**Background**

A toy company sells small folding quadcopters to families. It needs one hand-held remote controller with two thumbsticks to pack with several of its models. The users are children from eight years up and their parents. The maker is a toy moulder with its own electronics line.

**Goals**

- Two self-centring sticks steer climb, turn, pitch and roll. Each tilts at least 20° each way on both axes, also with both axes at their ends together.
- Eight commands (four trims, take-off, landing, lights, headless flight) lie in reach of the thumbs. Speed and flips lie under the index fingers.
- Each of these ten buttons clicks at 1.5 to 3 N, wherever the finger lands on it.
- An on/off control shows a light when on.
- The drone obeys at 20 m in the open, over its 2.4 GHz receiver.
- One set of ordinary shop-bought alkaline cells lasts 10 hours of flying.

**Constraints**

- Volume: 200,000 a year.
- Size: the carton's tray takes 140 x 105 x 50 mm, sticks included.
- Mass: at most 150 g with cells.
- Rough hands: 100 N straight down on a stick, 31 N sideways at its rim, and 50 N on the on/off control or on an index-finger button, without damage.
- Cells can be reached only with a tool. Whatever fastens their cover stays with it when undone, against a pull of 20 N.
- Use: dry weather, 0 to 40 °C, dusty ground. Grit of 1 mm must not fall straight in past a control at rest.
- Cost: at most 4.50 US dollars ex works, without cells.
- Large tools must open in one straight pull; only small ones may have slides. Assembly is by hand, and no step may wait for glue to dry.

## Design

**What rough thumbs and a light case ask for**

The radio work is light: 0.15 W at 4.5 V is 33 mA. The hard cases are mechanical. A child leans on a stick with 100 N or shoves its rim with 31 N, and 50 N comes on the power button or a shoulder button. None of this may end in a solder joint.

**Three AAA cells**

Two cells give 3 V when new, so 3.3 V logic would need a step-up converter. Three give 4.5 V and need only a plain regulator. Three AA cells weigh about 35 g more than three AAA. On a 120 g controller that makes 155 g, over the limit. An AAA cell gives some 500 mAh before the regulator runs short, and 500 / 33 is about 15 hours.

**Cells behind the board**

Cells beside the board would make the case about 12 mm thinner, but the face buttons and the power button need the same space between the sticks. Cells in the grips would need two doors, since three do not fit one grip. So the bay lies across the middle of the back, with the board in front of it. From back to stick top the stack is door 1.6, bay 10.8, roof 1.5, gap 4.0, board 1.6 and stick 25.45 mm: 45 mm in all.

**Sticks that stop on the case**

A gimbal of our own means yokes, springs and wipers fitted by hand 400,000 times a year. A bought 13 mm thumbstick module costs one soldering step, so the cost limit decides for it. The two stand 76 mm apart.

Its weak point is the 4 mm plastic lever. If a 31 N shove at the rim, 17.5 mm above the pivot, is stopped by the module's cage at 4.85 mm, the lever bends with 31 x 12.65 = 392 Nmm, or about 62 MPa, and where its flats begin with 31 x 10.45 = 324 Nmm, or about 67 MPa. That is near the yield of acetal. So the cap's neck has four ribs that land on the shell's opening at 24° and pass it 31 x 17.5 / 13.7 = 40 N. The lever reaches its cage only at 26°; ribs that landed there too would leave it to tolerances which touches first. The 2° are 0.48 mm at the ribs, of which the board's play on its screws and that of the module's legs in the board take 0.15 mm each.

The skirt under the cap is part of a sphere about the pivot, 13.5 mm in radius. It clears the opening's edge by 0.8 mm, and at rest it reaches past the opening's corners.

Under 100 N straight down, the board would bend between its nearest screws, 48 mm apart, and strain the solder joints. A cross-shaped post in the rear shell stands 0.2 mm below it under each stick. Its top has 11.8 mm², so it carries 8.5 MPa.

**Eight thumb buttons from one tool**

Eight loose caps would be 1.6 million small pieces a year to place. Instead four buttons hang on curled arms from one spine. The layout is symmetric, so one tool serves both sides. Each 6 mm button works a 1.6 N switch, and the arm adds about 0.1 N. It can rise 0.4 mm off its switch, so tolerances do not hold the switch in. Heat-staked pegs hold the spine without glue.

**Shoulder buttons on a long lever**

A sliding button 10 mm long jams when pressed at its end: at a friction of 0.3 it needs a guide of 2 x 0.3 x 5 = 3 mm, and the wall is 2.5 mm. So each button swings on a lever about a pin 20 mm inboard of its middle. The 2 N switch is touched 21.25 mm from the pin, or as near as 19.5 mm when the lever twists, so the finger needs at most 2 x 21.25 / 20 = 2.1 N in the middle. A pin far enough inboard to even out the force would run into the board's tongue in the nose, which carries the printed antenna. So the face keeps to the 10 mm that lie 15 to 25 mm from the pin, where the finger needs at most 2 x 21.25 / 15 = 2.83 N and at least 2 x 19.5 / 25 = 1.56 N. A face of 17.4 mm, from 13.8 to 31.2 mm, would need up to 3.1 N at its inner end and as little as 1.25 N at its outer. The lever's root takes another 1.2 mm of the notch beside the face. It lies about 1 mm below the shell's surface, where a finger does not press it. Pressed hard, the button lands on the board's edge.

**A power button that glows**

A latching push switch keeps the state without standby current. It stands 1.5 mm off centre, which leaves room for a 3 mm lamp that shines up into the hollow button. The button is therefore translucent polycarbonate. Two ribs on the bay's roof, 0.1 mm under the board, take a hard push.

**Shells that leave a straight pull**

Both shells are ABS, injection moulded in two-plate tools. The wall is 2 mm, thickening to 2.5 mm at the rim for a lip and its rebate. All holes run along the pull. The shoulder openings are notches in the rear shell's rim, closed by the front shell, so they need no slides. The bay is formed from outside. Outer walls have 3° of draft, inner features mostly 0.7°.

The door, buttons and caps are moulded too. Only the stick cap's small tool has slides, to free its neck.

**A door that keeps its screw**

Two hooks hold one edge of the door and one M2 screw the other. The screw has a 1.4 mm neck in a 1.7 mm hole, which its 2 mm thread cannot fall through. It runs in a brass insert, because cells are changed often and a thread in plastic wears.

The contacts are stamped from 0.38 mm steel and nickel plated. Barbs hold them in slots, and their tabs are folded over the bay's roof. Coil springs press the cells with about 5 N: 1.7 N/mm x 3.1 mm.

**Bought parts**

Stick modules, switches, lamp, radio parts, buzzer, cells, eight 2.2 x 8 mm thread-forming screws, the door screw and its insert. All board parts but the buzzer sit on one side. The radio parts, the printed antenna and the buzzer are not in the model yet.

**Order of assembly**

1. Solder and test the board. Press on the stick caps now, because their skirts are wider than the shell's openings.
2. Lay the front shell face down, drop in the power button, and stake the clusters.
3. Lay in the board, drive four screws, and push the power button onto its plunger.
4. Stand the shoulder buttons in their sockets.
5. Set the insert in the rear shell, fit the contacts with their springs, fold the tabs, and solder the two leads.
6. Close the shells with four screws. Fit cells, door and door screw.

**Check against the brief**

- Size: met, 125 x 93 x 45 mm in a tray of 140 x 105 x 50 mm.
- Mass: not shown yet. The estimate is 120 g against 150 g; the volumes of all pieces have to be added up, with cells and radio parts.
- Stick tilt: met on one axis, 24° as drawn. With both at their ends it is an estimated 21 to 22° on each, so the 20° there are to be confirmed on samples.
- Button force: face buttons met at the switch's rated force, about 1.7 N; its spread is to be tested, since only 0.2 N is to spare, and its maker must warrant at least 1.4 N. Shoulder buttons not shown: the rated force gives 1.56 to 2.83 N across the face, but the limits leave the switch only 1.5 x 25 / 19.5 = 1.92 N to 3 x 15 / 21.25 = 2.12 N. Such switches usually spread more, so they must be sorted to that range, or lever and face must change. A face of 10 mm leaves the finger less to find, and the spread of this switch is to be tested too, since only 0.06 N is to spare at the outer end.
- Cell life: met on paper, about 15 hours.
- Range: to be tested.
- 100, 31 and 50 N loads: to be tested, the module's own pivots above all. The ribs are drawn to land 2° before the lever reaches its cage. Whether the module's own tolerances leave it so is to be tested too, since the cage would bring back the 67 MPa.
- Tool-only access to the cells: met. The 20 N pull on the screw: to be tested.
- Grit: met at rest at the sticks, whose skirts reach out 13.2 mm and the openings' corners 12.1 mm, and at the thumb and power buttons, with gaps of 0.4 mm. Open at the shoulder buttons: the lever's rounded root leaves nearly 1 mm in the notch's square upper corner, and 0.3 mm of play along the pin can widen it. The root must fill that corner better.
- Light when on: met.
- Reach of the buttons, and use from 0 to 40 °C: to be tested.
- Tooling and glue limits: met.
- Cost: not costed. Parts, moulding and handwork have to be priced against the 4.50 dollars before tools are ordered. Bought stick modules, one cluster tool and a board with all parts but the buzzer on one side serve it.

Accepted weak spots:

- With a stick hard in one corner, the skirt leaves a slot of about 2 mm in the opposite corner.
- The shoulder switch stands 4.9 mm off the button's middle plane. The lever twists, and the outer end may go in an estimated 0.6 to 0.7 mm before the click.

design.py (build123d, millimetres) builds the pieces and their assembly, and ends with product, the parts list, where each made piece names the folder of its shop programs. Its other words: bodies: what moves as one, the first standing still; joins: how the copies of a body hold; joints: a tree, each at 0 in the pose drawn; holds_by: the pair that keeps a setting, or hand, or load; stops: copies that meet at the end of a range; followers: pushed along until they touch; springs: their two ends; cables: drawn only; order: each copy with the way it comes from, and how far; show: about six seconds of the product at work; set: formed after fitting; limbs: a latch, tab or flap that bends as part of its piece; yearly: how many are made in a year; spec: the ratings, loads, sizes and flows of such a product; turn: leaves its place by turning. Part 1 of 2:

FILE: design.py
"""Toy drone transmitter. It lies on its back; the shells part at z = 0 of their own frame."""
from functools import cache
from itertools import accumulate
from math import atan, cos, degrees, pi, radians, sin, sqrt, tan

from build123d import *


# ---- Shells
WALL, RIM_WALL, DRAFT, INNER_DRAFT = 2, 2.5, 3, 0.7  # the wall thickens toward the rim, for lip and rebate
FACE = 11
BACK = 22
# Right half of the rounded body, from waist to nose: its rim, and where the flat of the front and of the back begins
CONTOUR = [
    ((0, -14), (0, -6), (0, -8)),
    ((13, -19), (16, -11), (14, -13)),
    ((23.7, -30.8), (29, -20), (28, -22.5)),
    ((31.1, -39), (34.5, -23), (33.5, -25.5)),
    ((41.2, -47.3), (40, -25), (38.5, -28)),
    ((51.3, -51.3), (44, -26.5), (42.5, -29.5)),
    ((58.9, -47.3), (47, -25), (44.5, -28)),
    ((62.1, -36.9), (48.5, -21), (45.5, -23)),
    ((62.4, -22), (48.5, -14), (45.5, -14)),
    ((60.8, -4), (47, -4), (44, -2)),
    ((57.6, 10.8), (43.5, 4), (41.5, 9)),
    ((51.9, 25.3), (38, 8.5), (37, 19)),
    ((41, 42), (29, 10), (28, 25)),
    ((22, 54), (15, 10), (15, 27.5)),
    ((0, 57), (0, 10), (0, 28)),
]
ROLL = (4, 86)  # degrees of a quarter ellipse, from the rim to the flat
NOSE_Y, WAIST_Y, WAIST = 42, -30.8, (60, 28)
SHOULDER_AT, SHOULDER_ANGLE = (39, 30.5), -16.5
SHOULDER = Location((*SHOULDER_AT, 0), SHOULDER_ANGLE)  # x along the right shoulder, y out of it
NOSE = [(14.9, NOSE_Y), (20, 33.8), (20, 32.1), (25, 31.8)]
SHOULDER_SPAN = (-8.9, 9.5)
CORNER = [(70, 15), (70, -60)]
# Facets, each through three points
NOSE_FACET = [(0, 41.8, 4), (10, 41.8, 4), (0, 39.1, 8.4)]
SHOULDER_FACET = [(30.5, 32.8, 3), (47, 27.9, 3), (25.6, 31.2, 9.5)]
WAIST_FACETS = [[(0, -30.7, 1), (10, -30.7, 1), (0, -27.2, FACE)], [(15.3, -27.2, FACE), (23, -18.3, FACE), (23.7, WAIST_Y, 5.5)]]
VALLEY_FACETS = [
    [(13.4, 39.1, 8.4), (8.3, 14.8, FACE), (19, 32, 4.6)],
    [(25.6, 31.2, 9.5), (11, 12.7, FACE), (19.6, 31.8, 4.6)],
    [(8.3, 14.8, FACE), (11, 12.7, FACE), (10.2, 14.2, 10)],
]
REAR_FACETS = [[(0, 41.7, 5), (10, 41.7, 5), (0, 31, BACK)], [(30.5, 32.5, 10), (47, 27.6, 10), (28.7, 26.6, BACK)]]
REAR_WAIST_FACETS = [[(0, -30.2, 11), (10, -30.2, 11), (0, -26.5, BACK)], [(21, -26.5, BACK), (29, -21.5, BACK), (23.7, WAIST_Y, 11)]]
TONGUE = [(0, -22.4), (3.5, -21.7), (5.9, -19), (7.3, -14), (9.4, -6), (12, -0.5)]
GROOVE = [(24.2, -24.7), (37.2, -24.7), (48.3, -33.3), (54.4, -49)]
GROOVE_END, GROOVE_W, GROOVE_DEPTH = (55, -50.5, -0.5), 0.9, 0.45
LIP_H, LIP_SEAT, LIP_PLAY = 1.5, 1.2, 0.15
KEY_RISE = 0.4  # how far each button can rise off its switch, so that no tolerance holds the switch in
SOCKET_PLAY, CRUSH, CRUSH_D = 0.1, 0.2, 0.6  # sockets are wider than their stems, and grip with ribs that are crushed

# ---- Board and screws
BOARD_TOP, BOARD_T = -2.5, 1.6
BOARD_NOSE, BOARD_SIDE = [(12, 38), (12, 24.5), (17, 20), (26, 20)], [(54, 6), (54, -18), (48, -24)]
BOARD_SHOULDER = [(-10, -9.5), (-5.8, -5.3), (9, -5.7)]  # in the shoulder's frame: this edge stops a button that is pressed hard, and falls away where it swings furthest
LEADS = [(14, -21), (-14, -21)]  # where the red and the black lead enter it
LEG_DRILL, TRACK_DRILL, TACT_DRILL, LATCH_DRILL, BRACKET_DRILL, LEAD_DRILL = 1.5, 1, 1.1, 0.9, 1.3, 0.9
SOUND_AT, SOUND_HOLES, SOUND_D, SOUND_RING = (-36, -21), 6, 2, 3.4
BOARD_SCREWS = [(11, 19), (44, -16)]
SHELL_SCREWS = [(22, 23), (50, -34)]
SCREW_D, SCREW_L, HEAD_D, HEAD_H = 2.2, 8, 4.2, 1.8
PILOT_D, CLEAR_D, BOSS_D, WELL_D, WELL_WALL = 1.5, 2.5, 4.6, 4.8, 1.3  # a pilot hole widens to 1.8 at its mouth
BOSS_FOOT, PILOT_TOP, WELL_FLOOR, RIB_T = -6, 7.3, 1.8, 1.1
POST_W, POST_T, POST_GAP = 7, 1.4, 0.2  # a cross under each stick takes a hard push off the board
BEARER_X, BEARER_GAP = 5.5, 0.1  # two ribs across the bay's roof do so under the power switch

# ---- Sticks: a 13 mm thumbstick module with a 4 mm shaft, 3 across its flats
STICK = (38, 5)
CAGE_W, CAGE_H, PIVOT_H, LEVER_H, TILT = 13.2, 11.3, 6.45, 19.5, 26
SHAFT_D, SHAFT_FLATS, FLATS_L, TRUNNION_D = 4, 3, 6, 2
CAGE_LEGS = [(x, y) for x in (-6.325, 6.325) for y in (-5, 5)]
TRACK_PINS = [(8.73, p) for p in (-2.5, 0, 2.5)] + [(p, 8.73) for p in (-2.5, 0, 2.5)]
SURROUND_R, SURROUND_TOP, THROAT_Z = 17.3, 15.2, 14.3
OPENING, OPENING_BOW, OPENING_R = 21, 45, 5.6
SKIRT_R, SKIRT_T, SKIRT_RIM, NECK_R, SOCKET_Z = 13.5, 1.3, 2, 3.2, 8.3
STOP_TILT, STOP_W, STOP_SPAN = 24, 1.6, (12.2, 15)  # four ribs on the neck land on the opening before the lever reaches its cage at TILT, and spare it
PAD_R, PAD_RIM, PAD_TOP, DISH_R, DISH_DEPTH = 8.4, 17.5, 19, 4.6, 0.8
RIBS, RIB_R, RIB_SPAN = 20, 0.42, (5.3, 7.2)

# ---- Face buttons, on 6 x 6 x 5 tactile switches
KEY_ARC, KEY_MIDDLE, KEY_STEP = 23, 213.5, 28
KEY_D, KEY_HOLE, KEY_TOP, KEY_DOME, KEY_WALL = 6, 6.7, 13, 1, 1.05
FIELD_W, FIELD_SWEEP, FIELD_RISE = 8.9, 103, 0.35
TACT_W, TACT_BODY, TACT_H, PLUNGER_D, CLICK = 6, 3.5, 5, 3.5, 0.25
TACT_PINS = [(x, y) for y in (2.25, -2.25) for x in (-3.25, 3.25)]
ARM_T, ARM_W, ARM_R, ARM_WRAP = 0.9, 1.2, 4.7, 135  # each arm curls round its button
SPINE_ARC, SPINE_W, PEG_ARC, PEG_D, EYE_D = 33, 2, 34.2, 2, 4.2
PEG_TAIL, STAKE_D, STAKE_H = 3.5, 3.6, 1  # a peg's tail is heat-staked to a head

# ---- Power button, on a 7 x 7 latching push switch
POWER_D, POWER_HOLE, POWER_TOP, POWER_DOME = 13.5, 14.2, 13.2, 0.7
POWER_FLANGE, POWER_FLANGE_T, POWER_WALL = 16, 1.2, 1.3
LATCH_W, LATCH_H, LATCH_STEP, LATCH_TIP, LATCH_TRAVEL = 7, 12, 9.5, (3, 2), 2
LATCH, LAMP = (0, 1.5), (0, -4.1)  # the switch stands aside, so that a 3 mm LED shines up into the hollow button
LAMP_PINS, FUNNEL = [(-1.27, 0), (1.27, 0)], 0.6  # the socket's mouth finds the plunger from so far off
LATCH_PINS = [(x, y) for y in (2.5, -2.5) for x in (-2, 0, 2)]

# ---- Shoulder buttons, on right-angle tactile switches; sizes in the shoulder's frame
BUMPER_X, BUMPER_L, BUMPER_OUT, BUMPER_SLANT = -2.5, 10, 1.6, 2.5  # the face lies 15 to 25 from the pivot, which keeps the finger's force within 1.5 to 3 N
BUMPER_ROOT, BUMPER_SUNK = 1.2, -1.2  # the lever's root beside the face lies below the shell's surface, where no finger presses it
BUMPER_H, BUMPER_Z, BUMPER_BACK, BUMPER_PLAY = 6.2, -3.4, -4.4, 0.25
PIN_X, PIN_Y, PIN_D, PIN_ENDS, PIN_POINT = -22.5, -10.3, 2.5, (-9, 3), 0.6  # the pivot lies far inboard, so the whole face works the switch
LEVER_T, LEVER_W, BUMPER_END, SIDE_X, SIDE_AXIS = 2, 4.6, 1.8, -3, 4
FLAG_W, FLAG_T, FLAG_GAP = 11, 1.25, 0.52  # the gap to the wall leaves the same rise at the switch
SIDE_PINS, BRACKET_LEGS = [(-2.25, -3.85), (2.25, -3.85)], [(-3.5, -6.34), (3.5, -6.34)]  # PTS645 land pattern

# ---- Battery bay for three AAA cells (IEC LR03, 10.5 x 44.5 at most)
CELL_D, CELL_L, CELL_PITCH = 10.3, 44.3, 11.5
BAY_Y, BAY_L, BAY_W, BAY_DEPTH, BAY_WALL = -1, 47.6, 34, 10.8, 1.5
DOOR_L, DOOR_EDGES, DOOR_T, DOOR_PLAY, DOOR_SCREW, CUP_DEPTH = 56, (-22, 18), 1.6, 0.25, (0, 22), 2
CAPTIVE_D, CAPTIVE_PITCH, CAPTIVE_L, CAPTIVE_HEAD = 2, 0.4, 12, (4, 1.6)  # the door's screw is an M2 with the pan head of ISO 7045
CAPTIVE_THREAD, CAPTIVE_NECK, KEEPER_D = 5, 1.4, 1.7  # it is necked, and its thread stays behind the door's narrow hole
INSERT_D, INSERT_L, INSERT_BOSS, MELT_ROOM = 3, 4, 6.4, 1  # it runs in a brass insert, heat-set from inside, so that it pulls this into the boss
SCOOP_AT, SCOOP, SCOOP_DEPTH = (12, 19.2), (8, 4), 2.6  # lets a nail under the door's edge
MARK, MARK_DEPTH, SIGN_X, SIGN = (30, 6.5), 0.3, 11, (4, 1)  # a cell's outline with its poles, sunk in the bay under each cell
HOOK_X, HOOK_W, HOOK_T, HOOK_REACH = 14, 8, 1.5, 1.6
NAIL_ROOM = (12, 6)  # a notch in the bay's side, to lift the first cell out
PLATE_X, PLATE_T, PLATE_W, PLATE_H, BARB, BARB_L = 25, 0.38, 9, 10.6, 0.3, 1.5
TAB_W, TAB_L, TAB_HOLE, FOLD_R = 3, 7, 1.5, 0.4  # each tab is folded over the bay's roof, which locks its contact in
PIP_D, PIP_H, COLLAR_D, COLLAR_H, PLATE_R = 2.5, 0.8, 3, 0.9, 0.3
SLOT_T, SLOT_PLAY = 0.8, 0.5
SPRING_D, SPRING_WIRE, SPRING_FREE = 4.2, 0.45, 8  # the end coil lies within the 4.3 minus flat of an LR03

BOARD_Z = BOARD_TOP - BOARD_T
PIVOT_Z = BOARD_TOP + PIVOT_H
CLUSTER_Z = BOARD_TOP + TACT_H
STOP_R = OPENING / 2 * cos(radians(STOP_TILT)) - (THROAT_Z - PIVOT_Z) * sin(radians(STOP_TILT))
POWER_Z = FACE - WALL - KEY_RISE - POWER_FLANGE_T
NOTCH_Z = BUMPER_Z - BUMPER_H / 2 - BUMPER_PLAY
SOCKET_FACES = [BUMPER_Z + way * (LEVER_W / 2 + 0.3) for way in (-1, 1)]
HOOK_Z = WALL - BACK + 0.2
LEDGE_Z = DOOR_T - BACK
CEILING_Z = LEDGE_Z + BAY_DEPTH
CELL_Z = CEILING_Z - PLATE_H / 2
TAB_EYE = PLATE_H / 2 + TAB_L - TAB_W / 2
ROOF_Z = CEILING_Z + BAY_WALL
FOLD_Y, FOLD_L = ROOF_Z - CELL_Z, pi / 2 * (FOLD_R + PLATE_T / 2)
INSERT_Z = CUP_DEPTH + CAPTIVE_L - CAPTIVE_PITCH - BACK
INSERT_FLOOR = INSERT_Z - INSERT_L - MELT_ROOM
SPRING_L = 2 * PLATE_X - PIP_H - CELL_L
KEY_ANGLES = [KEY_STEP * (k - 1.5) for k in range(4)]
PEG_ANGLES = [KEY_ANGLES[0], 0, KEY_ANGLES[-1]]
CLUSTERS = [Location((STICK[0], STICK[1], 0), KEY_MIDDLE), Location((-STICK[0], STICK[1], 0), 180 - KEY_MIDDLE)]
SHOULDERS = {1: SHOULDER, -1: Location((-SHOULDER_AT[0], SHOULDER_AT[1], 0), -SHOULDER_ANGLE)}
UP = (Align.CENTER, Align.CENTER, Align.MIN)
DOWN = (Align.CENTER, Align.CENTER, Align.MAX)


def other_side(points):
    return [(-p[0], *p[1:]) for p in reversed(points) if p[0]]


def both(points):
    """The right-hand points and their mirror images, in one run."""
    return [*points, *other_side(points)]


def polar(radius, angle):
    return radius * cos(radians(angle)), radius * sin(radians(angle))


def placed(place, x, y):
    return tuple((place * Pos(x, y)).position)[:2]


KEYS = [placed(c, *polar(KEY_ARC, a)) for c in CLUSTERS for a in KEY_ANGLES]
PEGS = [placed(c, *polar(PEG_ARC, a)) for c in CLUSTERS for a in PEG_ANGLES]
PINS = both([placed(SHOULDER, PIN_X, PIN_Y)])
BOARD = [*BOARD_NOSE, *(placed(SHOULDER, *p) for p in BOARD_SHOULDER), *BOARD_SIDE]
SIDE_SWITCHES = [place * Pos(side * SIDE_X, BUMPER_BACK) for side, place in SHOULDERS.items()]


def facet(points, inset=0, side=1):
    """The plane of a facet, facing up and out, set back by inset."""
    a, b, c = (Vector(side * x, y, z) for x, y, z in points)
    normal = (b - a).cross(c - a)
    return Plane(a, z_dir=normal * normal.Z).offset(-inset)


def post(d, z0, z1, taper=INNER_DRAFT):
    """A drafted round post or core pin: d across at z0, growing toward z1."""
    wide = d / 2 + abs(z1 - z0) * tan(radians(taper))
    return Solid.make_cone(d / 2, wide, abs(z1 - z0), Plane((0, 0, z0), z_dir=(0, 0, z1 - z0)))


def rod(d, z0, z1):
    """A plain round pin or hole."""
    return Solid.make_cylinder(d / 2, abs(z1 - z0), Plane((0, 0, min(z0, z1))))


def crush_ribs(length, width, z0, z1):
    """A rib on each side of a socket, which stands into a stem of this size."""
    x, y = ((side - CRUSH + CRUSH_D) / 2 for side in (length, width))
    return [Pos(p) * rod(CRUSH_D, z0, z1) for p in ((x, 0), (0, y), (-x, 0), (0, -y))]


def pad(length, width, z0, z1, radius=0, taper=INNER_DRAFT):
    """A drafted block or pocket: length by width at z0, narrowing toward z1."""
    with BuildPart() as block:
        with BuildSketch(Plane((0, 0, z0), x_dir=(1, 0, 0), z_dir=(0, 0, z1 - z0))):
            RectangleRounded(length, width, radius) if radius else Rectangle(length, width)
        extrude(amount=abs(z1 - z0), taper=taper)
    return block.part


def contour(height, inset, share):
    """A level line of the rounded body: share is 0 at the rim and 1 at the flat."""
    rim = [Vector(p) for p in both([row[0] for row in CONTOUR])]
    flat = [Vector(p) for p in both([row[1 if height == FACE else 2] for row in CONTOUR])]
    after, before = rim[1:] + rim[:1], rim[-1:] + rim[:-1]
    run = [0, *accumulate((b - a).length for a, b in zip(rim, after))]
    rim = [p + Vector(0, 0, inset).cross((b - a).normalized()) for a, p, b in zip(before, rim, after)]
    first, last = map(radians, ROLL)
    t = first + (last - first) * share
    inward = (cos(first) - cos(t)) / (cos(first) - cos(last))
    rise = Vector(0, 0, height - inset * WALL / RIM_WALL) * (sin(t) - sin(first)) / (sin(last) - sin(first))
    return Wire([Edge.make_spline([p + (q - p) * inward + rise for p, q in zip(rim, flat)], periodic=True, parameters=run)])


@cache
def pillow(height, inset):
    """The rounded body with both grips."""
    return Solid.make_loft([contour(height, inset * RIM_WALL / WALL, k / 4) for k in range(5)])


def blank(height, inset):
    """The rounded body, with the chamfered waist between its grips, trimmed at nose and shoulders."""
    side = inset * RIM_WALL / WALL
    with BuildPart() as body:
        with Locations((0, WAIST_Y + WAIST[1] / 2)):
            add(pad(WAIST[0], WAIST[1] - 2 * side, 0, height - inset, taper=DRAFT))
        edge, corner = WAIST_FACETS if height == FACE else REAR_WAIST_FACETS
        for plane in (facet(edge, inset), facet(corner, inset), facet(corner, inset, -1)):
            split(bisect_by=plane, keep=Keep.BOTTOM)
        add(pillow(height, inset))
        extrude(nose_outline(side), height + 1, taper=DRAFT, mode=Mode.INTERSECT)
    return body.part


def nose_outline(inset):
    """The outline of nose and shoulders, closed far outside the grips."""
    with BuildSketch() as outline:
        Polygon(*both([*NOSE, *(placed(SHOULDER, x, 0) for x in SHOULDER_SPAN), *CORNER])[::-1], align=None)
        offset(amount=-inset, kind=Kind.INTERSECTION)
    return outline.sketch


def rim(inset):
    """The outline in the parting plane."""
    with BuildSketch() as outline:
        add(Face(contour(FACE, inset, 0)))
        with Locations((0, WAIST_Y + WAIST[1] / 2)):
            Rectangle(WAIST[0], WAIST[1] - 2 * inset)
        add(nose_outline(inset), mode=Mode.INTERSECT)
    return outline.sketch


def scoop(facets, inset, start):
    """What lies outside all these facets, from x = start outward."""
    with BuildPart() as cutter:
        with Locations((start, 0, 0)):
            Box(70, 60, 20, align=Align.MIN)
        for points in facets:
            split(bisect_by=facet(points, inset), keep=Keep.TOP)
        mirror(about=Plane.YZ)
    return cutter.part


@cache
def front_body(inset):
    """The front half as a solid: its outside, or with inset the room within."""
    with BuildPart() as body:
        add(blank(FACE, inset))
        split(bisect_by=facet(NOSE_FACET, inset), keep=Keep.BOTTOM)
        add(scoop(VALLEY_FACETS, inset, 1), mode=Mode.SUBTRACT)
        add(scoop([SHOULDER_FACET], inset, 22), mode=Mode.SUBTRACT)
        with Locations(*both([STICK])):
            add(surround(inset))
    return body.part


def surround(inset):
    """The raised ring round a stick."""
    r, top = SURROUND_R - inset, SURROUND_TOP - 0.8 * inset
    with BuildPart() as ring:
        with BuildSketch(Plane.XZ):
            with BuildLine():
                Polyline((OPENING / 2, top), (0, top), (0, 2), (r + 0.3, 2), (r, top - 4.1))
                RadiusArc((r, top - 4.1), (r - 0.6, top - 3.4), -0.8)
                RadiusArc((r - 0.6, top - 3.4), (OPENING / 2, top), -8)
            make_face()
        revolve(axis=Axis.Z)
    return ring.part


@cache
def rear_body(inset):
    """The rear half as a solid, likewise."""
    with BuildPart() as body:
        add(blank(BACK, inset))
        nose, shoulder = REAR_FACETS
        for plane in (facet(nose, inset), facet(shoulder, inset), facet(shoulder, inset, -1)):
            split(bisect_by=plane, keep=Keep.BOTTOM)
    return Rot(0, 180, 0) * body.part


def v_sections(spots):
    """Sections of a V-groove at these points of the surface, each given with its normal."""
    points = [p for p, _ in spots]
    sections = []
    for (p, normal), before, after in zip(spots, points[:1] + points, points[1:] + points[-1:]):
        across = ((p - before) + (after - p)).cross(normal).normalized() * GROOVE_W
        sections.append(Wire.make_polygon([p - normal * GROOVE_DEPTH, p + normal * GROOVE_DEPTH + across, p + normal * GROOVE_DEPTH - across]))
    return sections


def grooves():
    """The groove round the tongue, and three straight runs on each grip."""
    line = Edge.make_spline([Vector(x, y, FACE) for x, y in other_side(TONGUE) + TONGUE])
    tongue = Solid.make_loft(v_sections([(line @ (k / 16), Vector(0, 0, 1)) for k in range(17)]))
    corners = [Vector(x, y, 2 * FACE) for x, y in GROOVE]
    plan = [a + (b - a) * k / 4 for a, b in zip(corners, corners[1:]) for k in range(4)] + corners[-1:]
    spots = [pillow(FACE, 0).find_intersection_points(Axis(p, (0, 0, -1)))[0] for p in plan]
    sections = v_sections([*spots, (Vector(GROOVE_END), (corners[-1] - corners[-2]).normalized())])
    runs = [Solid.make_loft(sections[a:b]) for a, b in ((0, 5), (4, 9), (8, None))]
    return [tongue, *runs, *(run.mirror(Plane.YZ) for run in runs)]


def opening(width):
    """The bowed square through which a stick comes."""
    with BuildSketch() as square:
        Rectangle(2 * width, 2 * width)
        for angle in (0, 90, 180, 270):
            with Locations(polar(OPENING_BOW - width / 2, angle)):
                Circle(OPENING_BOW, mode=Mode.INTERSECT)
        fillet(square.vertices().filter_by(lambda v: abs(v.X * v.Y) > 1), OPENING_R + (width - OPENING) / 2)
    return square.sketch


def bumper_notches():
    """Room for both shoulder buttons in the wall."""
    with BuildPart() as notch:
        with BuildSketch(Plane.XZ):
            with Locations((0, NOTCH_Z / 2)):
                Trapezoid(BUMPER_L + BUMPER_ROOT + 2 * BUMPER_PLAY + 0.2, -NOTCH_Z, 89, rotation=180)
            fillet(vertices().group_by(Axis.Y)[0], 1.6)
        extrude(amount=RIM_WALL + 0.9, both=True)
    return [place * Pos(side * (BUMPER_X - BUMPER_ROOT / 2), 0) * notch.part for side, place in SHOULDERS.items()]


@cache
def front_core_side():
    """All that lies behind the middle of the front wall."""
    return front_body(WALL / 2) + Solid.make_box(200, 200, 40, Plane((-100, -100, -40)))

@cache
def make_front_shell(staked=True):
    """It is moulded with long pegs, which are staked over the button clusters."""
    with BuildPart() as fittings:
        # Screw bosses, and ribs that tie those in the grips to the wall
        with Locations(*both(BOARD_SCREWS)):
            add(post(BOSS_D, BOARD_TOP, FACE))
        with Locations(*both(SHELL_SCREWS)):
            add(post(BOSS_D, BOSS_FOOT, FACE))
        with Locations(*both(SHELL_SCREWS[1:])):
            add(pad(32, RIB_T, FACE, 3))
        # Guide collars and pegs for the button clusters, sockets for the shoulder buttons
        with Locations(*KEYS):
            add(post(KEY_HOLE + 2.1, CLUSTER_Z + ARM_T + KEY_RISE, FACE))
        with Locations(*PEGS):
            add(post(PEG_D + 1, CLUSTER_Z + SPINE_W, FACE))
            add(post(PEG_D, CLUSTER_Z + SPINE_W, CLUSTER_Z - (0 if staked else PEG_TAIL), taper=-INNER_DRAFT))
            if staked:
                add(rod(STAKE_D, CLUSTER_Z - STAKE_H, CLUSTER_Z))
        with Locations(*PINS):
            add(post(PIN_D + 2.4, SOCKET_FACES[1], FACE))
        # Key for the power button
        with Locations((0, POWER_HOLE / 2 + 1.3)):
            add(pad(RIB_T, 2.2, FACE, POWER_Z - LATCH_TRAVEL))
        add(front_core_side(), mode=Mode.INTERSECT)
    with BuildPart() as lip:
        extrude(rim(LIP_SEAT + LIP_PLAY) - rim(RIM_WALL - 0.05), LIP_H, dir=(0, 0, -1))
        add(bumper_notches(), mode=Mode.SUBTRACT)
    with BuildPart() as field:
        with BuildSketch(Plane.XY.offset(FACE - 1.2)):
            SlotArc(Edge.make_circle(KEY_ARC, start_angle=-FIELD_SWEEP / 2, end_angle=FIELD_SWEEP / 2), FIELD_W)
        extrude(amount=1.2 + FIELD_RISE)
        chamfer(field.edges().group_by(Axis.Z)[-1], FIELD_RISE - 0.05)
    with BuildPart() as window:
        for z, more in ((10, 0.4), (THROAT_Z, 0), (SURROUND_TOP + 0.1, 1.2)):
            with BuildSketch(Plane.XY.offset(z)):
                add(opening(OPENING + more))
        loft(ruled=True)
    with BuildPart() as shell:
        add(front_body(0))
        add(grooves(), mode=Mode.SUBTRACT)
        with Locations(*CLUSTERS):
            add(field.part)
        add(front_body(WALL), mode=Mode.SUBTRACT)
        add([fittings.part, lip.part])
        with Locations(*both([STICK])):
            add(window.part, mode=Mode.SUBTRACT)
        with Locations(*KEYS):
            add(post(KEY_HOLE, KEY_TOP, CLUSTER_Z), mode=Mode.SUBTRACT)
        add(post(POWER_HOLE, POWER_TOP, FACE - 2 * WALL), mode=Mode.SUBTRACT)
        with Locations(*both(BOARD_SCREWS + SHELL_SCREWS)):
            add(post(PILOT_D, PILOT_TOP, BOSS_FOOT), mode=Mode.SUBTRACT)
        with Locations(*PINS):
            add(post(PIN_D + 0.2, PIN_ENDS[1] + 1, SOCKET_FACES[1]), mode=Mode.SUBTRACT)
    return shell.part


# Each contact: which end of the bay, its middle across the bay, and its width
SLOTS = [(end, BAY_Y + end * y, w) for end in (1, -1) for y, w in ((CELL_PITCH, PLATE_W), (-CELL_PITCH / 2, PLATE_W + CELL_PITCH))]
CELLS = [(BAY_Y + CELL_PITCH, 1), (BAY_Y, -1), (BAY_Y - CELL_PITCH, 1)]  # each cell's place across the bay, and the way its plus end points


def door_outline(grow):
    with BuildSketch() as outline:
        with Locations((0, sum(DOOR_EDGES) / 2)):
            RectangleRounded(DOOR_L + 2 * grow, DOOR_EDGES[1] - DOOR_EDGES[0] + 2 * grow, 3 + grow)
        with Locations((0, DOOR_SCREW[1] - 5)):
            SlotCenterToCenter(10, 10 + 2 * grow, rotation=90)
    return outline.sketch


@cache
def bay_housing():
    """The block that the battery bay, the door's ledge and the screw wells are sunk in."""
    with BuildPart() as housing:
        with Locations((0, BAY_Y)):
            add(pad(2 * (PLATE_X + 0.5 + BAY_WALL), BAY_W + 2 * BAY_WALL, 1 - BACK, ROOF_Z, 1))
        with Locations((0, BAY_Y - BAY_W / 2)):
            add(pad(*(side + 2 * BAY_WALL for side in NAIL_ROOM), 1 - BACK, CELL_Z + 1 + BAY_WALL, 2.5))
        with Locations(SCOOP_AT):
            add(pad(*(side + 2 * BAY_WALL for side in SCOOP), 1 - BACK, SCOOP_DEPTH + BAY_WALL - BACK, 2.5))
        with BuildSketch(Plane.XY.offset(1 - BACK)):
            add(door_outline(DOOR_PLAY + 1.2))
        extrude(amount=DOOR_T + 0.5)
        with Locations(DOOR_SCREW):
            add(post(WELL_D + 5, LEDGE_Z + CUP_DEPTH + 1.3, 1 - BACK))
            add(post(INSERT_BOSS, INSERT_Z, LEDGE_Z))
        with Locations((DOOR_SCREW[0], DOOR_SCREW[1] - INSERT_BOSS / 2)):  # a rib ties that boss to the bay
            add(pad(RIB_T + 0.1, INSERT_BOSS / 2, LEDGE_Z, CEILING_Z))
        with Locations(*both(SHELL_SCREWS)):
            add(post(WELL_D + 2 * WELL_WALL, BOSS_FOOT, -BACK))
    return housing.part


def cell_mark():
    """A cell's outline, with its plus end toward x."""
    with BuildSketch() as mark:
        RectangleRounded(*MARK, 0.5)
        with Locations((MARK[0] / 2, 0)):
            RectangleRounded(3, 2.5, 0.5)
        with Locations((-SIGN_X, 0), (SIGN_X, 0), Location((SIGN_X, 0, 0), 90)):
            Rectangle(*SIGN, mode=Mode.SUBTRACT)
    return mark.sketch


@cache
def bay_hollows():
    """All that is sunk into the back from outside."""
    with BuildPart() as hollows:
        with Locations((0, BAY_Y)):
            add(pad(BAY_L, BAY_W, LEDGE_Z, CEILING_Z))
        with Locations((0, BAY_Y - BAY_W / 2)):
            add(pad(*NAIL_ROOM, LEDGE_Z, CELL_Z + 1, 1))
        with Locations((0, BAY_Y - CELL_PITCH / 2), (0, BAY_Y + CELL_PITCH / 2)):
            add(pad(BAY_L - 10, RIB_T + 0.2, CEILING_Z, CELL_Z + 1.5), mode=Mode.SUBTRACT)
        for end, y, width in SLOTS:
            with Locations((end * (PLATE_X + 0.11), y)):
                add(pad(SLOT_T, width + SLOT_PLAY, LEDGE_Z, CEILING_Z))
            with Locations((end * (PLATE_X - 1), y)):
                add(pad(2.2, width - 1.6, LEDGE_Z, CEILING_Z))
            with Locations((end * (PLATE_X - 0.1), y)):
                add(pad(1, TAB_W + 0.5, CEILING_Z, ROOF_Z))
        with BuildSketch(*[Plane((0, y, CEILING_Z), x_dir=(way, 0, 0)) for y, way in CELLS]):
            add(cell_mark())
        extrude(amount=MARK_DEPTH)
        with BuildSketch(Plane.XY.offset(-BACK)):
            add(door_outline(DOOR_PLAY))
        extrude(amount=DOOR_T)
        with Locations(SCOOP_AT):
            add(pad(*SCOOP, -BACK, SCOOP_DEPTH - BACK, 1, DRAFT))
        with Locations(*both([(HOOK_X, DOOR_EDGES[0] - DOOR_PLAY + 2.5)])):
            add(pad(HOOK_W + 0.8, 5, LEDGE_Z, LEDGE_Z + 2.4, taper=0))
        with Locations(DOOR_SCREW):
            add(post(WELL_D + 2.7, LEDGE_Z + CUP_DEPTH - 0.2, LEDGE_Z))
            add(post(CLEAR_D, INSERT_FLOOR, LEDGE_Z))  # room for the thread once it is undone
        with Locations(*both(SHELL_SCREWS)):
            add(post(WELL_D, BOSS_FOOT - WELL_FLOOR, -BACK))
            add(post(CLEAR_D, BOSS_FOOT, BOSS_FOOT - WELL_FLOOR))
        with Locations(SOUND_AT), Locations((0, 0), *[polar(SOUND_RING, 360 * k / SOUND_HOLES) for k in range(SOUND_HOLES)]):
            add(post(SOUND_D, WALL - BACK + 0.2, -BACK))
    return hollows.part


@cache
def make_rear_shell():
    with BuildPart() as fittings:
        add(bay_housing())
        with Locations(*both(SHELL_SCREWS[1:])):
            add(pad(32, RIB_T + 0.1, -BACK, BOSS_FOOT - 3))
        with Locations(*PINS):
            add(post(PIN_D + 2.4, SOCKET_FACES[0], -BACK))
        for side, pin in zip((1, -1), PINS):  # a rib ties each socket to the nose's root
            with Locations(Location(Vector(pin), 90 - side * 50)), Locations((4, 0)):
                add(pad(6, RIB_T + 0.4, -BACK, SOCKET_FACES[0] - 1))
        with Locations(*both([(BEARER_X, BAY_Y)])):
            add(pad(RIB_T + 0.1, BAY_W + BAY_WALL, ROOF_Z, BOARD_Z - BEARER_GAP))
        with Locations(*both([STICK])), PolarLocations(0, 2, 0, 180):
            add(pad(POST_W, POST_T, -BACK, BOARD_Z - POST_GAP))
        add(rear_body(WALL / 2), mode=Mode.INTERSECT)
    with BuildPart() as shell:
        add(rear_body(0))
        add(rear_body(WALL), mode=Mode.SUBTRACT)
        extrude(rim(LIP_SEAT), LIP_H + 0.2, dir=(0, 0, -1), mode=Mode.SUBTRACT)
        add(bumper_notches(), mode=Mode.SUBTRACT)
        add(fittings.part)
        add(bay_hollows(), mode=Mode.SUBTRACT)
        with Locations(DOOR_SCREW):
            add(rod(INSERT_D, INSERT_FLOOR, INSERT_Z), mode=Mode.SUBTRACT)
        with Locations(*both([(HOOK_X, DOOR_EDGES[0] - DOOR_PLAY - 1)])):
            add(pad(HOOK_W + 0.8, 2, WALL - BACK, LEDGE_Z + 2.4, taper=0), mode=Mode.SUBTRACT)
        with Locations(*PINS):
            add(post(PIN_D + 0.3, SOCKET_FACES[0], WALL - BACK + 0.5, taper=-INNER_DRAFT), mode=Mode.SUBTRACT)
            add(post(PIN_D, SOCKET_FACES[0] - PIN_POINT, SOCKET_FACES[0], taper=45), mode=Mode.SUBTRACT)
    return shell.part


def make_door():
    with BuildPart() as door:
        with BuildSketch(Plane.XY.offset(-BACK)):
            add(door_outline(0))
        extrude(amount=DOOR_T)
        with Locations(DOOR_SCREW):
            add(post(WELL_D + 2.3, LEDGE_Z + CUP_DEPTH - 0.2, LEDGE_Z))
            add(post(WELL_D, CUP_DEPTH - BACK, -BACK), mode=Mode.SUBTRACT)
            add(post(KEEPER_D, CUP_DEPTH - BACK, LEDGE_Z + CUP_DEPTH), mode=Mode.SUBTRACT)
        edge, top = DOOR_EDGES[0], HOOK_Z + HOOK_T
        with BuildSketch(*[Plane.YZ.offset(x) for x in (-HOOK_X, HOOK_X)]):
            Polygon((edge, LEDGE_Z), (edge + HOOK_T + 0.2, LEDGE_Z), (edge + HOOK_T, top), (edge - HOOK_REACH, top), (edge - HOOK_REACH, HOOK_Z), (edge, HOOK_Z), align=None)
        extrude(amount=HOOK_W / 2, both=True)
    return door.part


def flatted(d, flats, z0, z1):
    """A round with two flats."""
    return rod(d, z0, z1) & pad(2 * d, flats, z0, z1, taper=0)


def make_stick_cap():
    """Built about the stick's pivot."""
    inner, tip = SKIRT_R - SKIRT_T, LEVER_H - PIVOT_H
    on = lambda radius, r: (r, sqrt(radius**2 - r**2))
    hem, inner_rim = on(SKIRT_R, SKIRT_RIM + 0.8)[::-1], on(inner, SKIRT_RIM)[::-1]
    brow = (PAD_R - 0.7, PAD_RIM + 0.9)
    with BuildPart() as cap:
        with BuildSketch(Plane.XZ):
            with BuildLine():
                Polyline((0, PAD_TOP - DISH_DEPTH), (0, SOCKET_Z), (NECK_R - 0.6, SOCKET_Z), (NECK_R - 0.1, SOCKET_Z + 0.8), on(inner, NECK_R))
                RadiusArc(on(inner, NECK_R), inner_rim, inner)
                Polyline(inner_rim, (hem[0], SKIRT_RIM), hem)
                RadiusArc(hem, on(SKIRT_R, NECK_R), -SKIRT_R)
                Polyline(on(SKIRT_R, NECK_R), (NECK_R, PAD_RIM - 1), (NECK_R + 0.4, PAD_RIM - 0.6), (PAD_R - 0.4, PAD_RIM - 0.45))
                RadiusArc((PAD_R - 0.4, PAD_RIM - 0.45), (PAD_R, PAD_RIM), -0.5)
                RadiusArc((PAD_R, PAD_RIM), brow, -1)
                Line(brow, (DISH_R, PAD_TOP))
                TangentArc((0, PAD_TOP - DISH_DEPTH), (DISH_R, PAD_TOP), tangent=(1, 0))
            make_face()
        revolve(axis=Axis.Z)
        with PolarLocations(0, 2, 0, 180):  # stop ribs
            add(pad(2 * STOP_R, STOP_W, *STOP_SPAN, taper=0))
        with BuildPart(mode=Mode.PRIVATE) as rib:
            Cylinder(RIB_R, RIB_SPAN[1] - RIB_SPAN[0] + 2 * RIB_R, rotation=(0, 90, 0))
            fillet(rib.edges().filter_by(GeomType.CIRCLE), RIB_R - 0.05)
        middle, slope = sum(RIB_SPAN) / 2, (PAD_TOP - brow[1]) / (brow[0] - DISH_R)
        with Locations((0, 0, PAD_TOP - slope * (middle - DISH_R) - 0.1)), PolarLocations(middle, RIBS):
            add(rib.part, rotation=(0, degrees(atan(slope)), 0))
        add(flatted(SHAFT_D + SOCKET_PLAY, SHAFT_FLATS + SOCKET_PLAY, SOCKET_Z, tip), mode=Mode.SUBTRACT)
        add(crush_ribs(SHAFT_D, SHAFT_FLATS, SOCKET_Z + 0.6, tip))
        add(post(SHAFT_FLATS - 0.4, PAD_RIM - 1, tip), mode=Mode.SUBTRACT)
    return cap.part


def dome(d, z0, top, rise, edge):
    """A round, drafted button with a domed top."""
    r = d / 2
    with BuildPart() as button:
        with BuildSketch(Plane.XZ):
            with BuildLine():
                Polyline((0, top), (0, z0), (r + (top - rise - z0) * tan(radians(0.6)), z0), (r, top - rise))
                TangentArc((0, top), (r, top - rise), tangent=(1, 0))
            make_face()
            fillet(vertices().sort_by(Axis.Y)[-2], edge)
        revolve(axis=Axis.Z)
    return button.part


def make_cluster():
    """Four buttons on arms, built about the middle of their stick; the same piece serves both sides."""
    roof = KEY_TOP - KEY_DOME - 0.6
    with BuildSketch() as arm:
        SlotArc(Edge.make_circle(ARM_R, start_angle=0, end_angle=ARM_WRAP), ARM_W)
        for angle, end in ((0, SPINE_ARC - KEY_ARC), (ARM_WRAP, KEY_D / 2 - KEY_WALL)):
            with Locations(polar((ARM_R + end) / 2, angle)):
                Rectangle(abs(end - ARM_R), ARM_W, rotation=angle)
    with BuildPart() as cluster:
        with BuildSketch(Plane.XY.offset(CLUSTER_Z)):  # spine
            SlotArc(Edge.make_circle(SPINE_ARC, start_angle=KEY_ANGLES[0], end_angle=KEY_ANGLES[-1]), SPINE_W)
            with Locations(*[polar(PEG_ARC, a) for a in PEG_ANGLES]):
                Circle(EYE_D / 2)
                Circle(PEG_D / 2 + 0.1, mode=Mode.SUBTRACT)
            with Locations((PEG_ARC + EYE_D / 2, 0)):  # land for the gate
                Rectangle(1, 2, align=(Align.MAX, Align.CENTER))
        extrude(amount=SPINE_W)
        with BuildSketch(Plane.XY.offset(CLUSTER_Z)):  # arms
            with PolarLocations(KEY_ARC, 4, KEY_ANGLES[0], 4 * KEY_STEP):
                add(arm.sketch)
        extrude(amount=ARM_T)
        with PolarLocations(KEY_ARC, 4, KEY_ANGLES[0], 4 * KEY_STEP):
            add(dome(KEY_D, CLUSTER_Z, KEY_TOP, KEY_DOME, 0.6))
            add(post(KEY_D - 2 * KEY_WALL, roof, CLUSTER_Z, taper=0.6), mode=Mode.SUBTRACT)
            add(pad(KEY_D - KEY_WALL, KEY_WALL + 0.1, roof, CLUSTER_Z))  # web that bears on the plunger
    return cluster.part


def make_power_button():
    roof, seat = POWER_TOP - 2.2, BOARD_TOP + LATCH_STEP
    with BuildPart() as button:
        add(dome(POWER_D, POWER_Z, POWER_TOP, POWER_DOME, 0.6))
        add(rod(POWER_FLANGE, POWER_Z, POWER_Z + POWER_FLANGE_T))  # keyed flange
        with Locations((0, POWER_FLANGE / 2, POWER_Z)):
            Box(RIB_T + 0.7, POWER_FLANGE - POWER_HOLE, POWER_FLANGE_T, align=UP, mode=Mode.SUBTRACT)
        add(post(POWER_D - 2 * POWER_WALL, roof, POWER_Z, taper=1), mode=Mode.SUBTRACT)
        with Locations(LATCH):  # socket with a funnel, and a web that seats on the plunger's tip
            add(pad(*(side + 2.6 for side in LATCH_TIP), roof, seat, 1.2, taper=1))
            add(pad(*(side + SOCKET_PLAY for side in LATCH_TIP), seat, roof, taper=0), mode=Mode.SUBTRACT)
            add([*crush_ribs(*LATCH_TIP, seat, roof), pad(1, LATCH_TIP[1] + 1, BOARD_TOP + LATCH_H, roof, taper=0)])
            add(pad(*(side + 2 * FUNNEL for side in LATCH_TIP), seat, seat + 1, taper=38), mode=Mode.SUBTRACT)
        with BuildSketch(Plane.XY.offset(POWER_TOP - 0.6)):  # sunk bar and arc
            with Locations((0, 2.3)):
                SlotOverall(2.5, 1, rotation=90)
            with Locations((0, 0.1)):
                SlotArc(Edge.make_circle(2.9, start_angle=175, end_angle=365), 0.9)
        extrude(amount=1, taper=-15, mode=Mode.SUBTRACT)
    return button.part


def make_shoulder_button(side):
    """Built in its shoulder's frame; side 1 is the right one."""
    back, end = Plane.XZ.offset(-BUMPER_BACK), BUMPER_X - BUMPER_L / 2 - BUMPER_ROOT
    with BuildPart() as button:
        with BuildSketch(back):
            with Locations((BUMPER_X, BUMPER_Z)):
                RectangleRounded(BUMPER_L, BUMPER_H, 1.5)
        extrude(amount=BUMPER_BACK - BUMPER_OUT - 1, taper=1)
        split(bisect_by=Plane((BUMPER_X, BUMPER_OUT, 0), z_dir=polar(1, 90 + BUMPER_SLANT)), keep=Keep.BOTTOM)
        fillet(button.faces().sort_by(Axis.Y)[-1].edges(), 0.9)
        with BuildSketch(back):  # the lever's root, sunk in the notch
            with Locations((end, BUMPER_Z)):
                RectangleRounded(BUMPER_X - end, BUMPER_H - 0.2, 1.3, align=(Align.MIN, Align.CENTER))
        extrude(amount=BUMPER_BACK - BUMPER_SUNK, taper=1)
        with BuildSketch(back):  # flag that stops on the wall and works the switch
            with Locations((SIDE_X / 2, PIN_ENDS[1] - 0.5)):
                RectangleRounded(FLAG_W, 4, 0.8, align=(Align.CENTER, Align.MAX))
        extrude(amount=-FLAG_T)
        with BuildSketch(Plane.XY.offset(BUMPER_Z)):  # lever to the pivot, which twists a little and so spares the switch
            Polygon((end + BUMPER_END, BUMPER_BACK), (end, BUMPER_BACK), (PIN_X, PIN_Y + LEVER_T / 2), (PIN_X, PIN_Y - LEVER_T / 2), (end + 1.3, BUMPER_BACK - 1.6), align=None)
        extrude(amount=LEVER_W / 2, both=True)
        with Locations((PIN_X, PIN_Y)):
            add(rod(PIN_D, *PIN_ENDS))
        chamfer([button.edges().sort_by(Axis.Z)[k] for k in (0, -1)], PIN_POINT)
        with BuildSketch(back):
            with Locations((BUMPER_X, BUMPER_Z)):
                RectangleRounded(BUMPER_L - 2 * BUMPER_END, BUMPER_H - 2.6, 0.6)
        extrude(amount=BUMPER_BACK - BUMPER_OUT + 1.6, taper=1, mode=Mode.SUBTRACT)
    return button.part if side > 0 else button.part.mirror(Plane.YZ)


def contact_outline(bridge):
    """A contact in the flat, y toward the board, with a saw-tooth barb on each side: its corners and their radii."""
    x, y = (PLATE_W + CELL_PITCH * bridge) / 2, PLATE_H / 2
    barb = [(x, 0, 0), (x + BARB, 0, 0), (x, BARB_L, 0)]
    return both([(x, -y, PLATE_R), *barb, (x, y, PLATE_R), (TAB_W / 2, y, PLATE_R), (TAB_W / 2, y + TAB_L, PLATE_R)])

def make_contact(pip=None, collar=None, folded=True):
    """pip, collar: where the plus pip and the spring's collar stand; a bridge has both. The tab is folded after fitting."""
    outline = contact_outline(None not in (pip, collar))
    with BuildPart() as contact:
        with BuildSketch():
            Polygon(*[corner[:2] for corner in outline], align=None)
            fillet(vertices().filter_by(lambda v: abs(v.Y) > 2 * BARB_L), PLATE_R)
            with Locations((0, TAB_EYE)):  # pilot hole, and the eye for a lead
                Circle(TAB_HOLE / 2, mode=Mode.SUBTRACT)
        extrude(amount=PLATE_T)
        if pip is not None:
            for z, mode in ((PLATE_T, Mode.ADD), (0, Mode.SUBTRACT)):
                with Locations((pip, 0, z)):
                    Cone(PIP_D / 2 + PIP_H, PIP_D / 2, PIP_H, align=UP, mode=mode)
        if collar is not None:
            with Locations((collar, 0)):
                Cylinder((COLLAR_D + PLATE_T) / 2, PLATE_T + COLLAR_H, align=UP)
                Cylinder(COLLAR_D / 2, PLATE_T + COLLAR_H, align=UP, mode=Mode.SUBTRACT)
        if folded:
            fold = Axis((0, FOLD_Y, -FOLD_R), (-1, 0, 0))
            tip = split(bisect_by=Plane.ZX.offset(FOLD_Y + FOLD_L), mode=Mode.PRIVATE)
            split(bisect_by=Plane.ZX.offset(FOLD_Y), keep=Keep.BOTTOM)
            revolve(contact.faces().sort_by(Axis.Y)[-1], fold, 90)
            add(tip.translate((0, -FOLD_L, 0)).rotate(fold, 90))
    return contact.part


def make_plus_contact():
    return make_contact(pip=0)


def make_minus_contact():
    return make_contact(collar=0)


def make_bridge_contact():
    return make_contact(pip=CELL_PITCH / 2, collar=-CELL_PITCH / 2)


def make_mirrored_bridge_contact():
    return make_contact(pip=-CELL_PITCH / 2, collar=CELL_PITCH / 2)


def make_spring():
    with BuildPart() as spring:
        Cylinder(SPRING_D / 2, SPRING_L, align=UP)
        Cylinder(SPRING_D / 2 - SPRING_WIRE, SPRING_L, align=UP, mode=Mode.SUBTRACT)
    return spring.part


# Holes for the soldered units: their places, their pins and the drill
SOLDERED = [
    ([Pos(p) for p in both([STICK])], CAGE_LEGS, LEG_DRILL),
    ([Pos(p) for p in both([STICK])], TRACK_PINS, TRACK_DRILL),
    ([Pos(p) for p in KEYS], TACT_PINS, TACT_DRILL),
    ([Pos(LATCH)], LATCH_PINS, LATCH_DRILL),
    (SIDE_SWITCHES, SIDE_PINS, TACT_DRILL),
    (SIDE_SWITCHES, BRACKET_LEGS, BRACKET_DRILL),
    ([Pos(LAMP)], LAMP_PINS, LEAD_DRILL),
    ([Pos()], LEADS, LEAD_DRILL),
]


def make_board():
    with BuildPart() as board:
        with BuildSketch():
            Polygon(*both(BOARD)[::-1], align=None)
            fillet(vertices(), 1.5)
            with Locations(*both(BOARD_SCREWS)):
                Circle(CLEAR_D / 2, mode=Mode.SUBTRACT)
            for places, spots, d in SOLDERED:
                with Locations(*[placed(place, *spot) for place in places for spot in spots]):
                    Circle(d / 2, mode=Mode.SUBTRACT)
        extrude(amount=BOARD_T)
    return board.part


# ---- Bought parts; those on the board stand on z = 0
def pins(spots, d, below=3, above=1):
    return [Pos(p) * rod(d, -below, above) for p in spots]


def make_stick_module():
    """The module's cage. Its square window lets both axes reach their ends together."""
    window = 2 * (CAGE_H - PIVOT_H) * tan(radians(TILT)) + SHAFT_D / cos(radians(TILT))
    with BuildPart() as module:
        Box(CAGE_W, CAGE_W, CAGE_H, align=UP)
        add(pins(CAGE_LEGS, 1.2, above=0))
        with Locations((0, 0, PIVOT_H)):
            Box(10.1, 10.1, 8, mode=Mode.SUBTRACT)
            Cylinder(TRUNNION_D / 2 + 0.04, CAGE_W, rotation=(0, 90, 0), mode=Mode.SUBTRACT)
        add(pad(window, window, CAGE_H, PIVOT_H, taper=TILT), mode=Mode.SUBTRACT)
    return module.part


def make_potentiometer():
    with BuildPart() as potentiometer:
        with Locations((CAGE_W / 2 + 1.5, 0)):
            Box(3, 9.5, CAGE_H - 0.5, align=UP)
        add(pins(TRACK_PINS[:3], 0.8))
    return potentiometer.part


def make_stick_yoke():
    with BuildPart() as yoke:
        Box(10, 7, 3.6)
        Cylinder(TRUNNION_D / 2, CAGE_W, rotation=(0, 90, 0))
        Box(7.6, SHAFT_D + 0.1, 3.6, mode=Mode.SUBTRACT)
        Cylinder(TRUNNION_D / 2 + 0.04, 7, rotation=(90, 0, 0), mode=Mode.SUBTRACT)
    return yoke.part


def make_stick_lever():
    tip = LEVER_H - PIVOT_H
    with BuildPart() as lever:
        add([rod(SHAFT_D, -2, tip - FLATS_L), flatted(SHAFT_D, SHAFT_FLATS, tip - FLATS_L, tip)])
        Cylinder(TRUNNION_D / 2, 7, rotation=(90, 0, 0))
    return lever.part


def make_plunger():
    """Its tip lies at z = 0."""
    with BuildPart() as plunger:
        Cylinder(PLUNGER_D / 2, 2, align=DOWN)
        with Locations((0, 0, -2)):
            Cylinder(PLUNGER_D / 2 + 0.5, 0.6, align=DOWN)
    return plunger.part


def plunger_room():
    return rod(PLUNGER_D + 0.1, 0, -2) + rod(PLUNGER_D + 1.1, -2, -2.6 - CLICK)


def make_face_switch():
    with BuildPart() as switch:
        Box(TACT_W, TACT_W, TACT_BODY, align=UP)
        add(pins(TACT_PINS, 0.8))
        add(Pos(0, 0, TACT_H) * plunger_room(), mode=Mode.SUBTRACT)
    return switch.part


SIDE_PLUNGER = Location((0, 0, SIDE_AXIS), (-90, 0, 0))


def make_side_switch():
    """Its plunger's tip lies at y = 0."""
    with BuildPart() as switch:
        with Locations((0, -3)):
            Box(7.4, 3.5, SIDE_AXIS + 3.3, align=UP)
        with Locations((-3.5, -6), (3.5, -6)):
            Box(0.4, 3, SIDE_AXIS, align=UP)
        add(pins(SIDE_PINS, 0.8) + pins(BRACKET_LEGS, 1))
        add(SIDE_PLUNGER * plunger_room(), mode=Mode.SUBTRACT)
    return switch.part


def make_power_switch():
    with BuildPart() as switch:
        Box(LATCH_W, LATCH_W, LATCH_W, align=UP)
        add(pins(LATCH_PINS, 0.6))
        add([pad(5.1, 4.1, 5 - LATCH_TRAVEL, 6, taper=0), pad(4.1, 3.1, 6, LATCH_W, taper=0)], mode=Mode.SUBTRACT)
    return switch.part


def make_power_plunger():
    with BuildPart() as plunger:
        add([pad(5, 4, 5, 6, taper=0), pad(4, 3, 6, LATCH_STEP, taper=0), pad(*LATCH_TIP, LATCH_STEP, LATCH_H, taper=0)])
    return plunger.part


def make_lamp():
    with BuildPart() as lamp:
        add([rod(3.8, 0, 1), dome(3, 1, 5.2, 1.2, 0.5), *pins(LAMP_PINS, 0.55, 4, 0)])
    return lamp.part


def make_cell():
    with BuildPart() as cell:
        Cylinder(CELL_D / 2, CELL_L - 1.2, align=UP)
        chamfer(cell.edges().filter_by(GeomType.CIRCLE), 0.45)
        Cylinder(1.85, CELL_L, align=UP)
    return cell.part


def make_screw(captive=False):
    d, head_d, head_h = (CAPTIVE_D, *CAPTIVE_HEAD) if captive else (SCREW_D, HEAD_D, HEAD_H)
    r, neck, start = d / 2, CAPTIVE_NECK / 2, CAPTIVE_THREAD - CAPTIVE_L
    pointed = [(0, -SCREW_L), (0.2, -SCREW_L), (r, 1.8 - SCREW_L), (r, 0)]
    necked = [(0, -CAPTIVE_L), (neck, -CAPTIVE_L), (r, r - neck - CAPTIVE_L), (r, start), (neck, start), (neck, 0)]
    with BuildPart() as screw:
        with BuildSketch(Plane.XZ):
            Polygon(*(necked if captive else pointed), (head_d / 2, 0), (head_d / 2, 1), (1.4, head_h), (0, head_h), align=None)
        revolve(axis=Axis.Z)
        with Locations((0, 0, head_h)), PolarLocations(0, 2, 0, 180):
            Box(2.2, 0.5, 1.1, align=DOWN, mode=Mode.SUBTRACT)
    return screw.part


def make_insert():
    with BuildPart() as insert:
        Cylinder(INSERT_D / 2, INSERT_L, align=DOWN)
        Cylinder(CAPTIVE_D / 2, INSERT_L, align=DOWN, mode=Mode.SUBTRACT)
    return insert.part


def in_bay(x, y, toward):
    """A place on a cell's axis: z points along the bay, y to the board."""
    return Plane((x, y, CELL_Z + BACK), x_dir=(0, toward, 0), z_dir=(toward, 0, 0)).location


LIFT = Pos(0, 0, BACK)
ON_BOARD = Pos(0, 0, BACK + BOARD_TOP)

if __name__ == "__main__":
    cap, cluster, spring, cell, screw = make_stick_cap(), make_cluster(), make_spring(), make_cell(), make_screw()
    module, potentiometer, yoke, lever = make_stick_module(), make_potentiometer(), make_stick_yoke(), make_stick_lever()
    face_switch, side_switch, plunger = make_face_switch(), make_side_switch(), make_plunger()
    back = PLATE_X + PLATE_T
    assembly = Compound(children=[
        LIFT * make_front_shell(),  # Front shell-1
        LIFT * make_rear_shell(),  # Rear shell-1
        LIFT * make_door(),  # Battery door-1
        *[LIFT * Pos(*p, PIVOT_Z) * cap for p in both([STICK])],  # Stick cap
        *[LIFT * place * cluster for place in CLUSTERS],  # Button cluster
        LIFT * make_power_button(),  # Power button-1
        LIFT * SHOULDERS[1] * make_shoulder_button(1),  # Right shoulder button-1
        LIFT * SHOULDERS[-1] * make_shoulder_button(-1),  # Left shoulder button-1
        LIFT * Pos(0, 0, BOARD_Z) * make_board(),  # Main board-1
        *[ON_BOARD * Pos(p) * module for p in both([STICK])],  # Stick module
        *[ON_BOARD * Location(Vector(p), turn) * potentiometer for p in both([STICK]) for turn in (0, 90)],  # Stick potentiometer
        *[LIFT * Pos(*p, PIVOT_Z) * yoke for p in both([STICK])],  # Stick yoke
        *[LIFT * Pos(*p, PIVOT_Z) * lever for p in both([STICK])],  # Stick lever
        *[ON_BOARD * Pos(p) * face_switch for p in KEYS],  # Face switch
        *[ON_BOARD * Pos(*p, TACT_H) * plunger for p in KEYS],  # Face plunger
        *[ON_BOARD * place * side_switch for place in SIDE_SWITCHES],  # Shoulder switch
        *[ON_BOARD * place * SIDE_PLUNGER * plunger for place in SIDE_SWITCHES],  # Shoulder plunger
        ON_BOARD * Pos(LATCH) * make_power_switch(),  # Power switch-1
        ON_BOARD * Pos(LATCH) * make_power_plunger(),  # Power plunger-1
        ON_BOARD * Pos(LAMP) * make_lamp(),  # Lamp-1
        in_bay(back, SLOTS[0][1], -1) * make_plus_contact(),  # Plus contact-1
        in_bay(-back, SLOTS[2][1], 1) * make_minus_contact(),  # Minus contact-1
        in_bay(back, SLOTS[1][1], -1) * make_bridge_contact(),  # Bridge contact-1
        in_bay(-back, SLOTS[3][1], 1) * make_mirrored_bridge_contact(),  # Mirrored bridge contact-1
        *[in_bay(-way * PLATE_X, y, way) * spring for y, way in CELLS],  # Contact spring
        *[in_bay(way * (SPRING_L - PLATE_X), y, way) * cell for y, way in CELLS],  # Cell
        *[LIFT * Location((*p, BOARD_Z), (180, 0, 0)) * screw for p in both(BOARD_SCREWS)],  # Screw
        *[LIFT * Location((*p, BOSS_FOOT - WELL_FLOOR), (180, 0, 0)) * screw for p in both(SHELL_SCREWS)],  # Screw
        Location((*DOOR_SCREW, CUP_DEPTH), (180, 0, 0)) * make_screw(captive=True),  # Door screw-1
        LIFT * Pos(*DOOR_SCREW, INSERT_Z) * make_insert(),  # Door insert-1
    ])


def copies(name, first, last):
    return [f"{name}-{n}" for n in range(first, last + 1)]
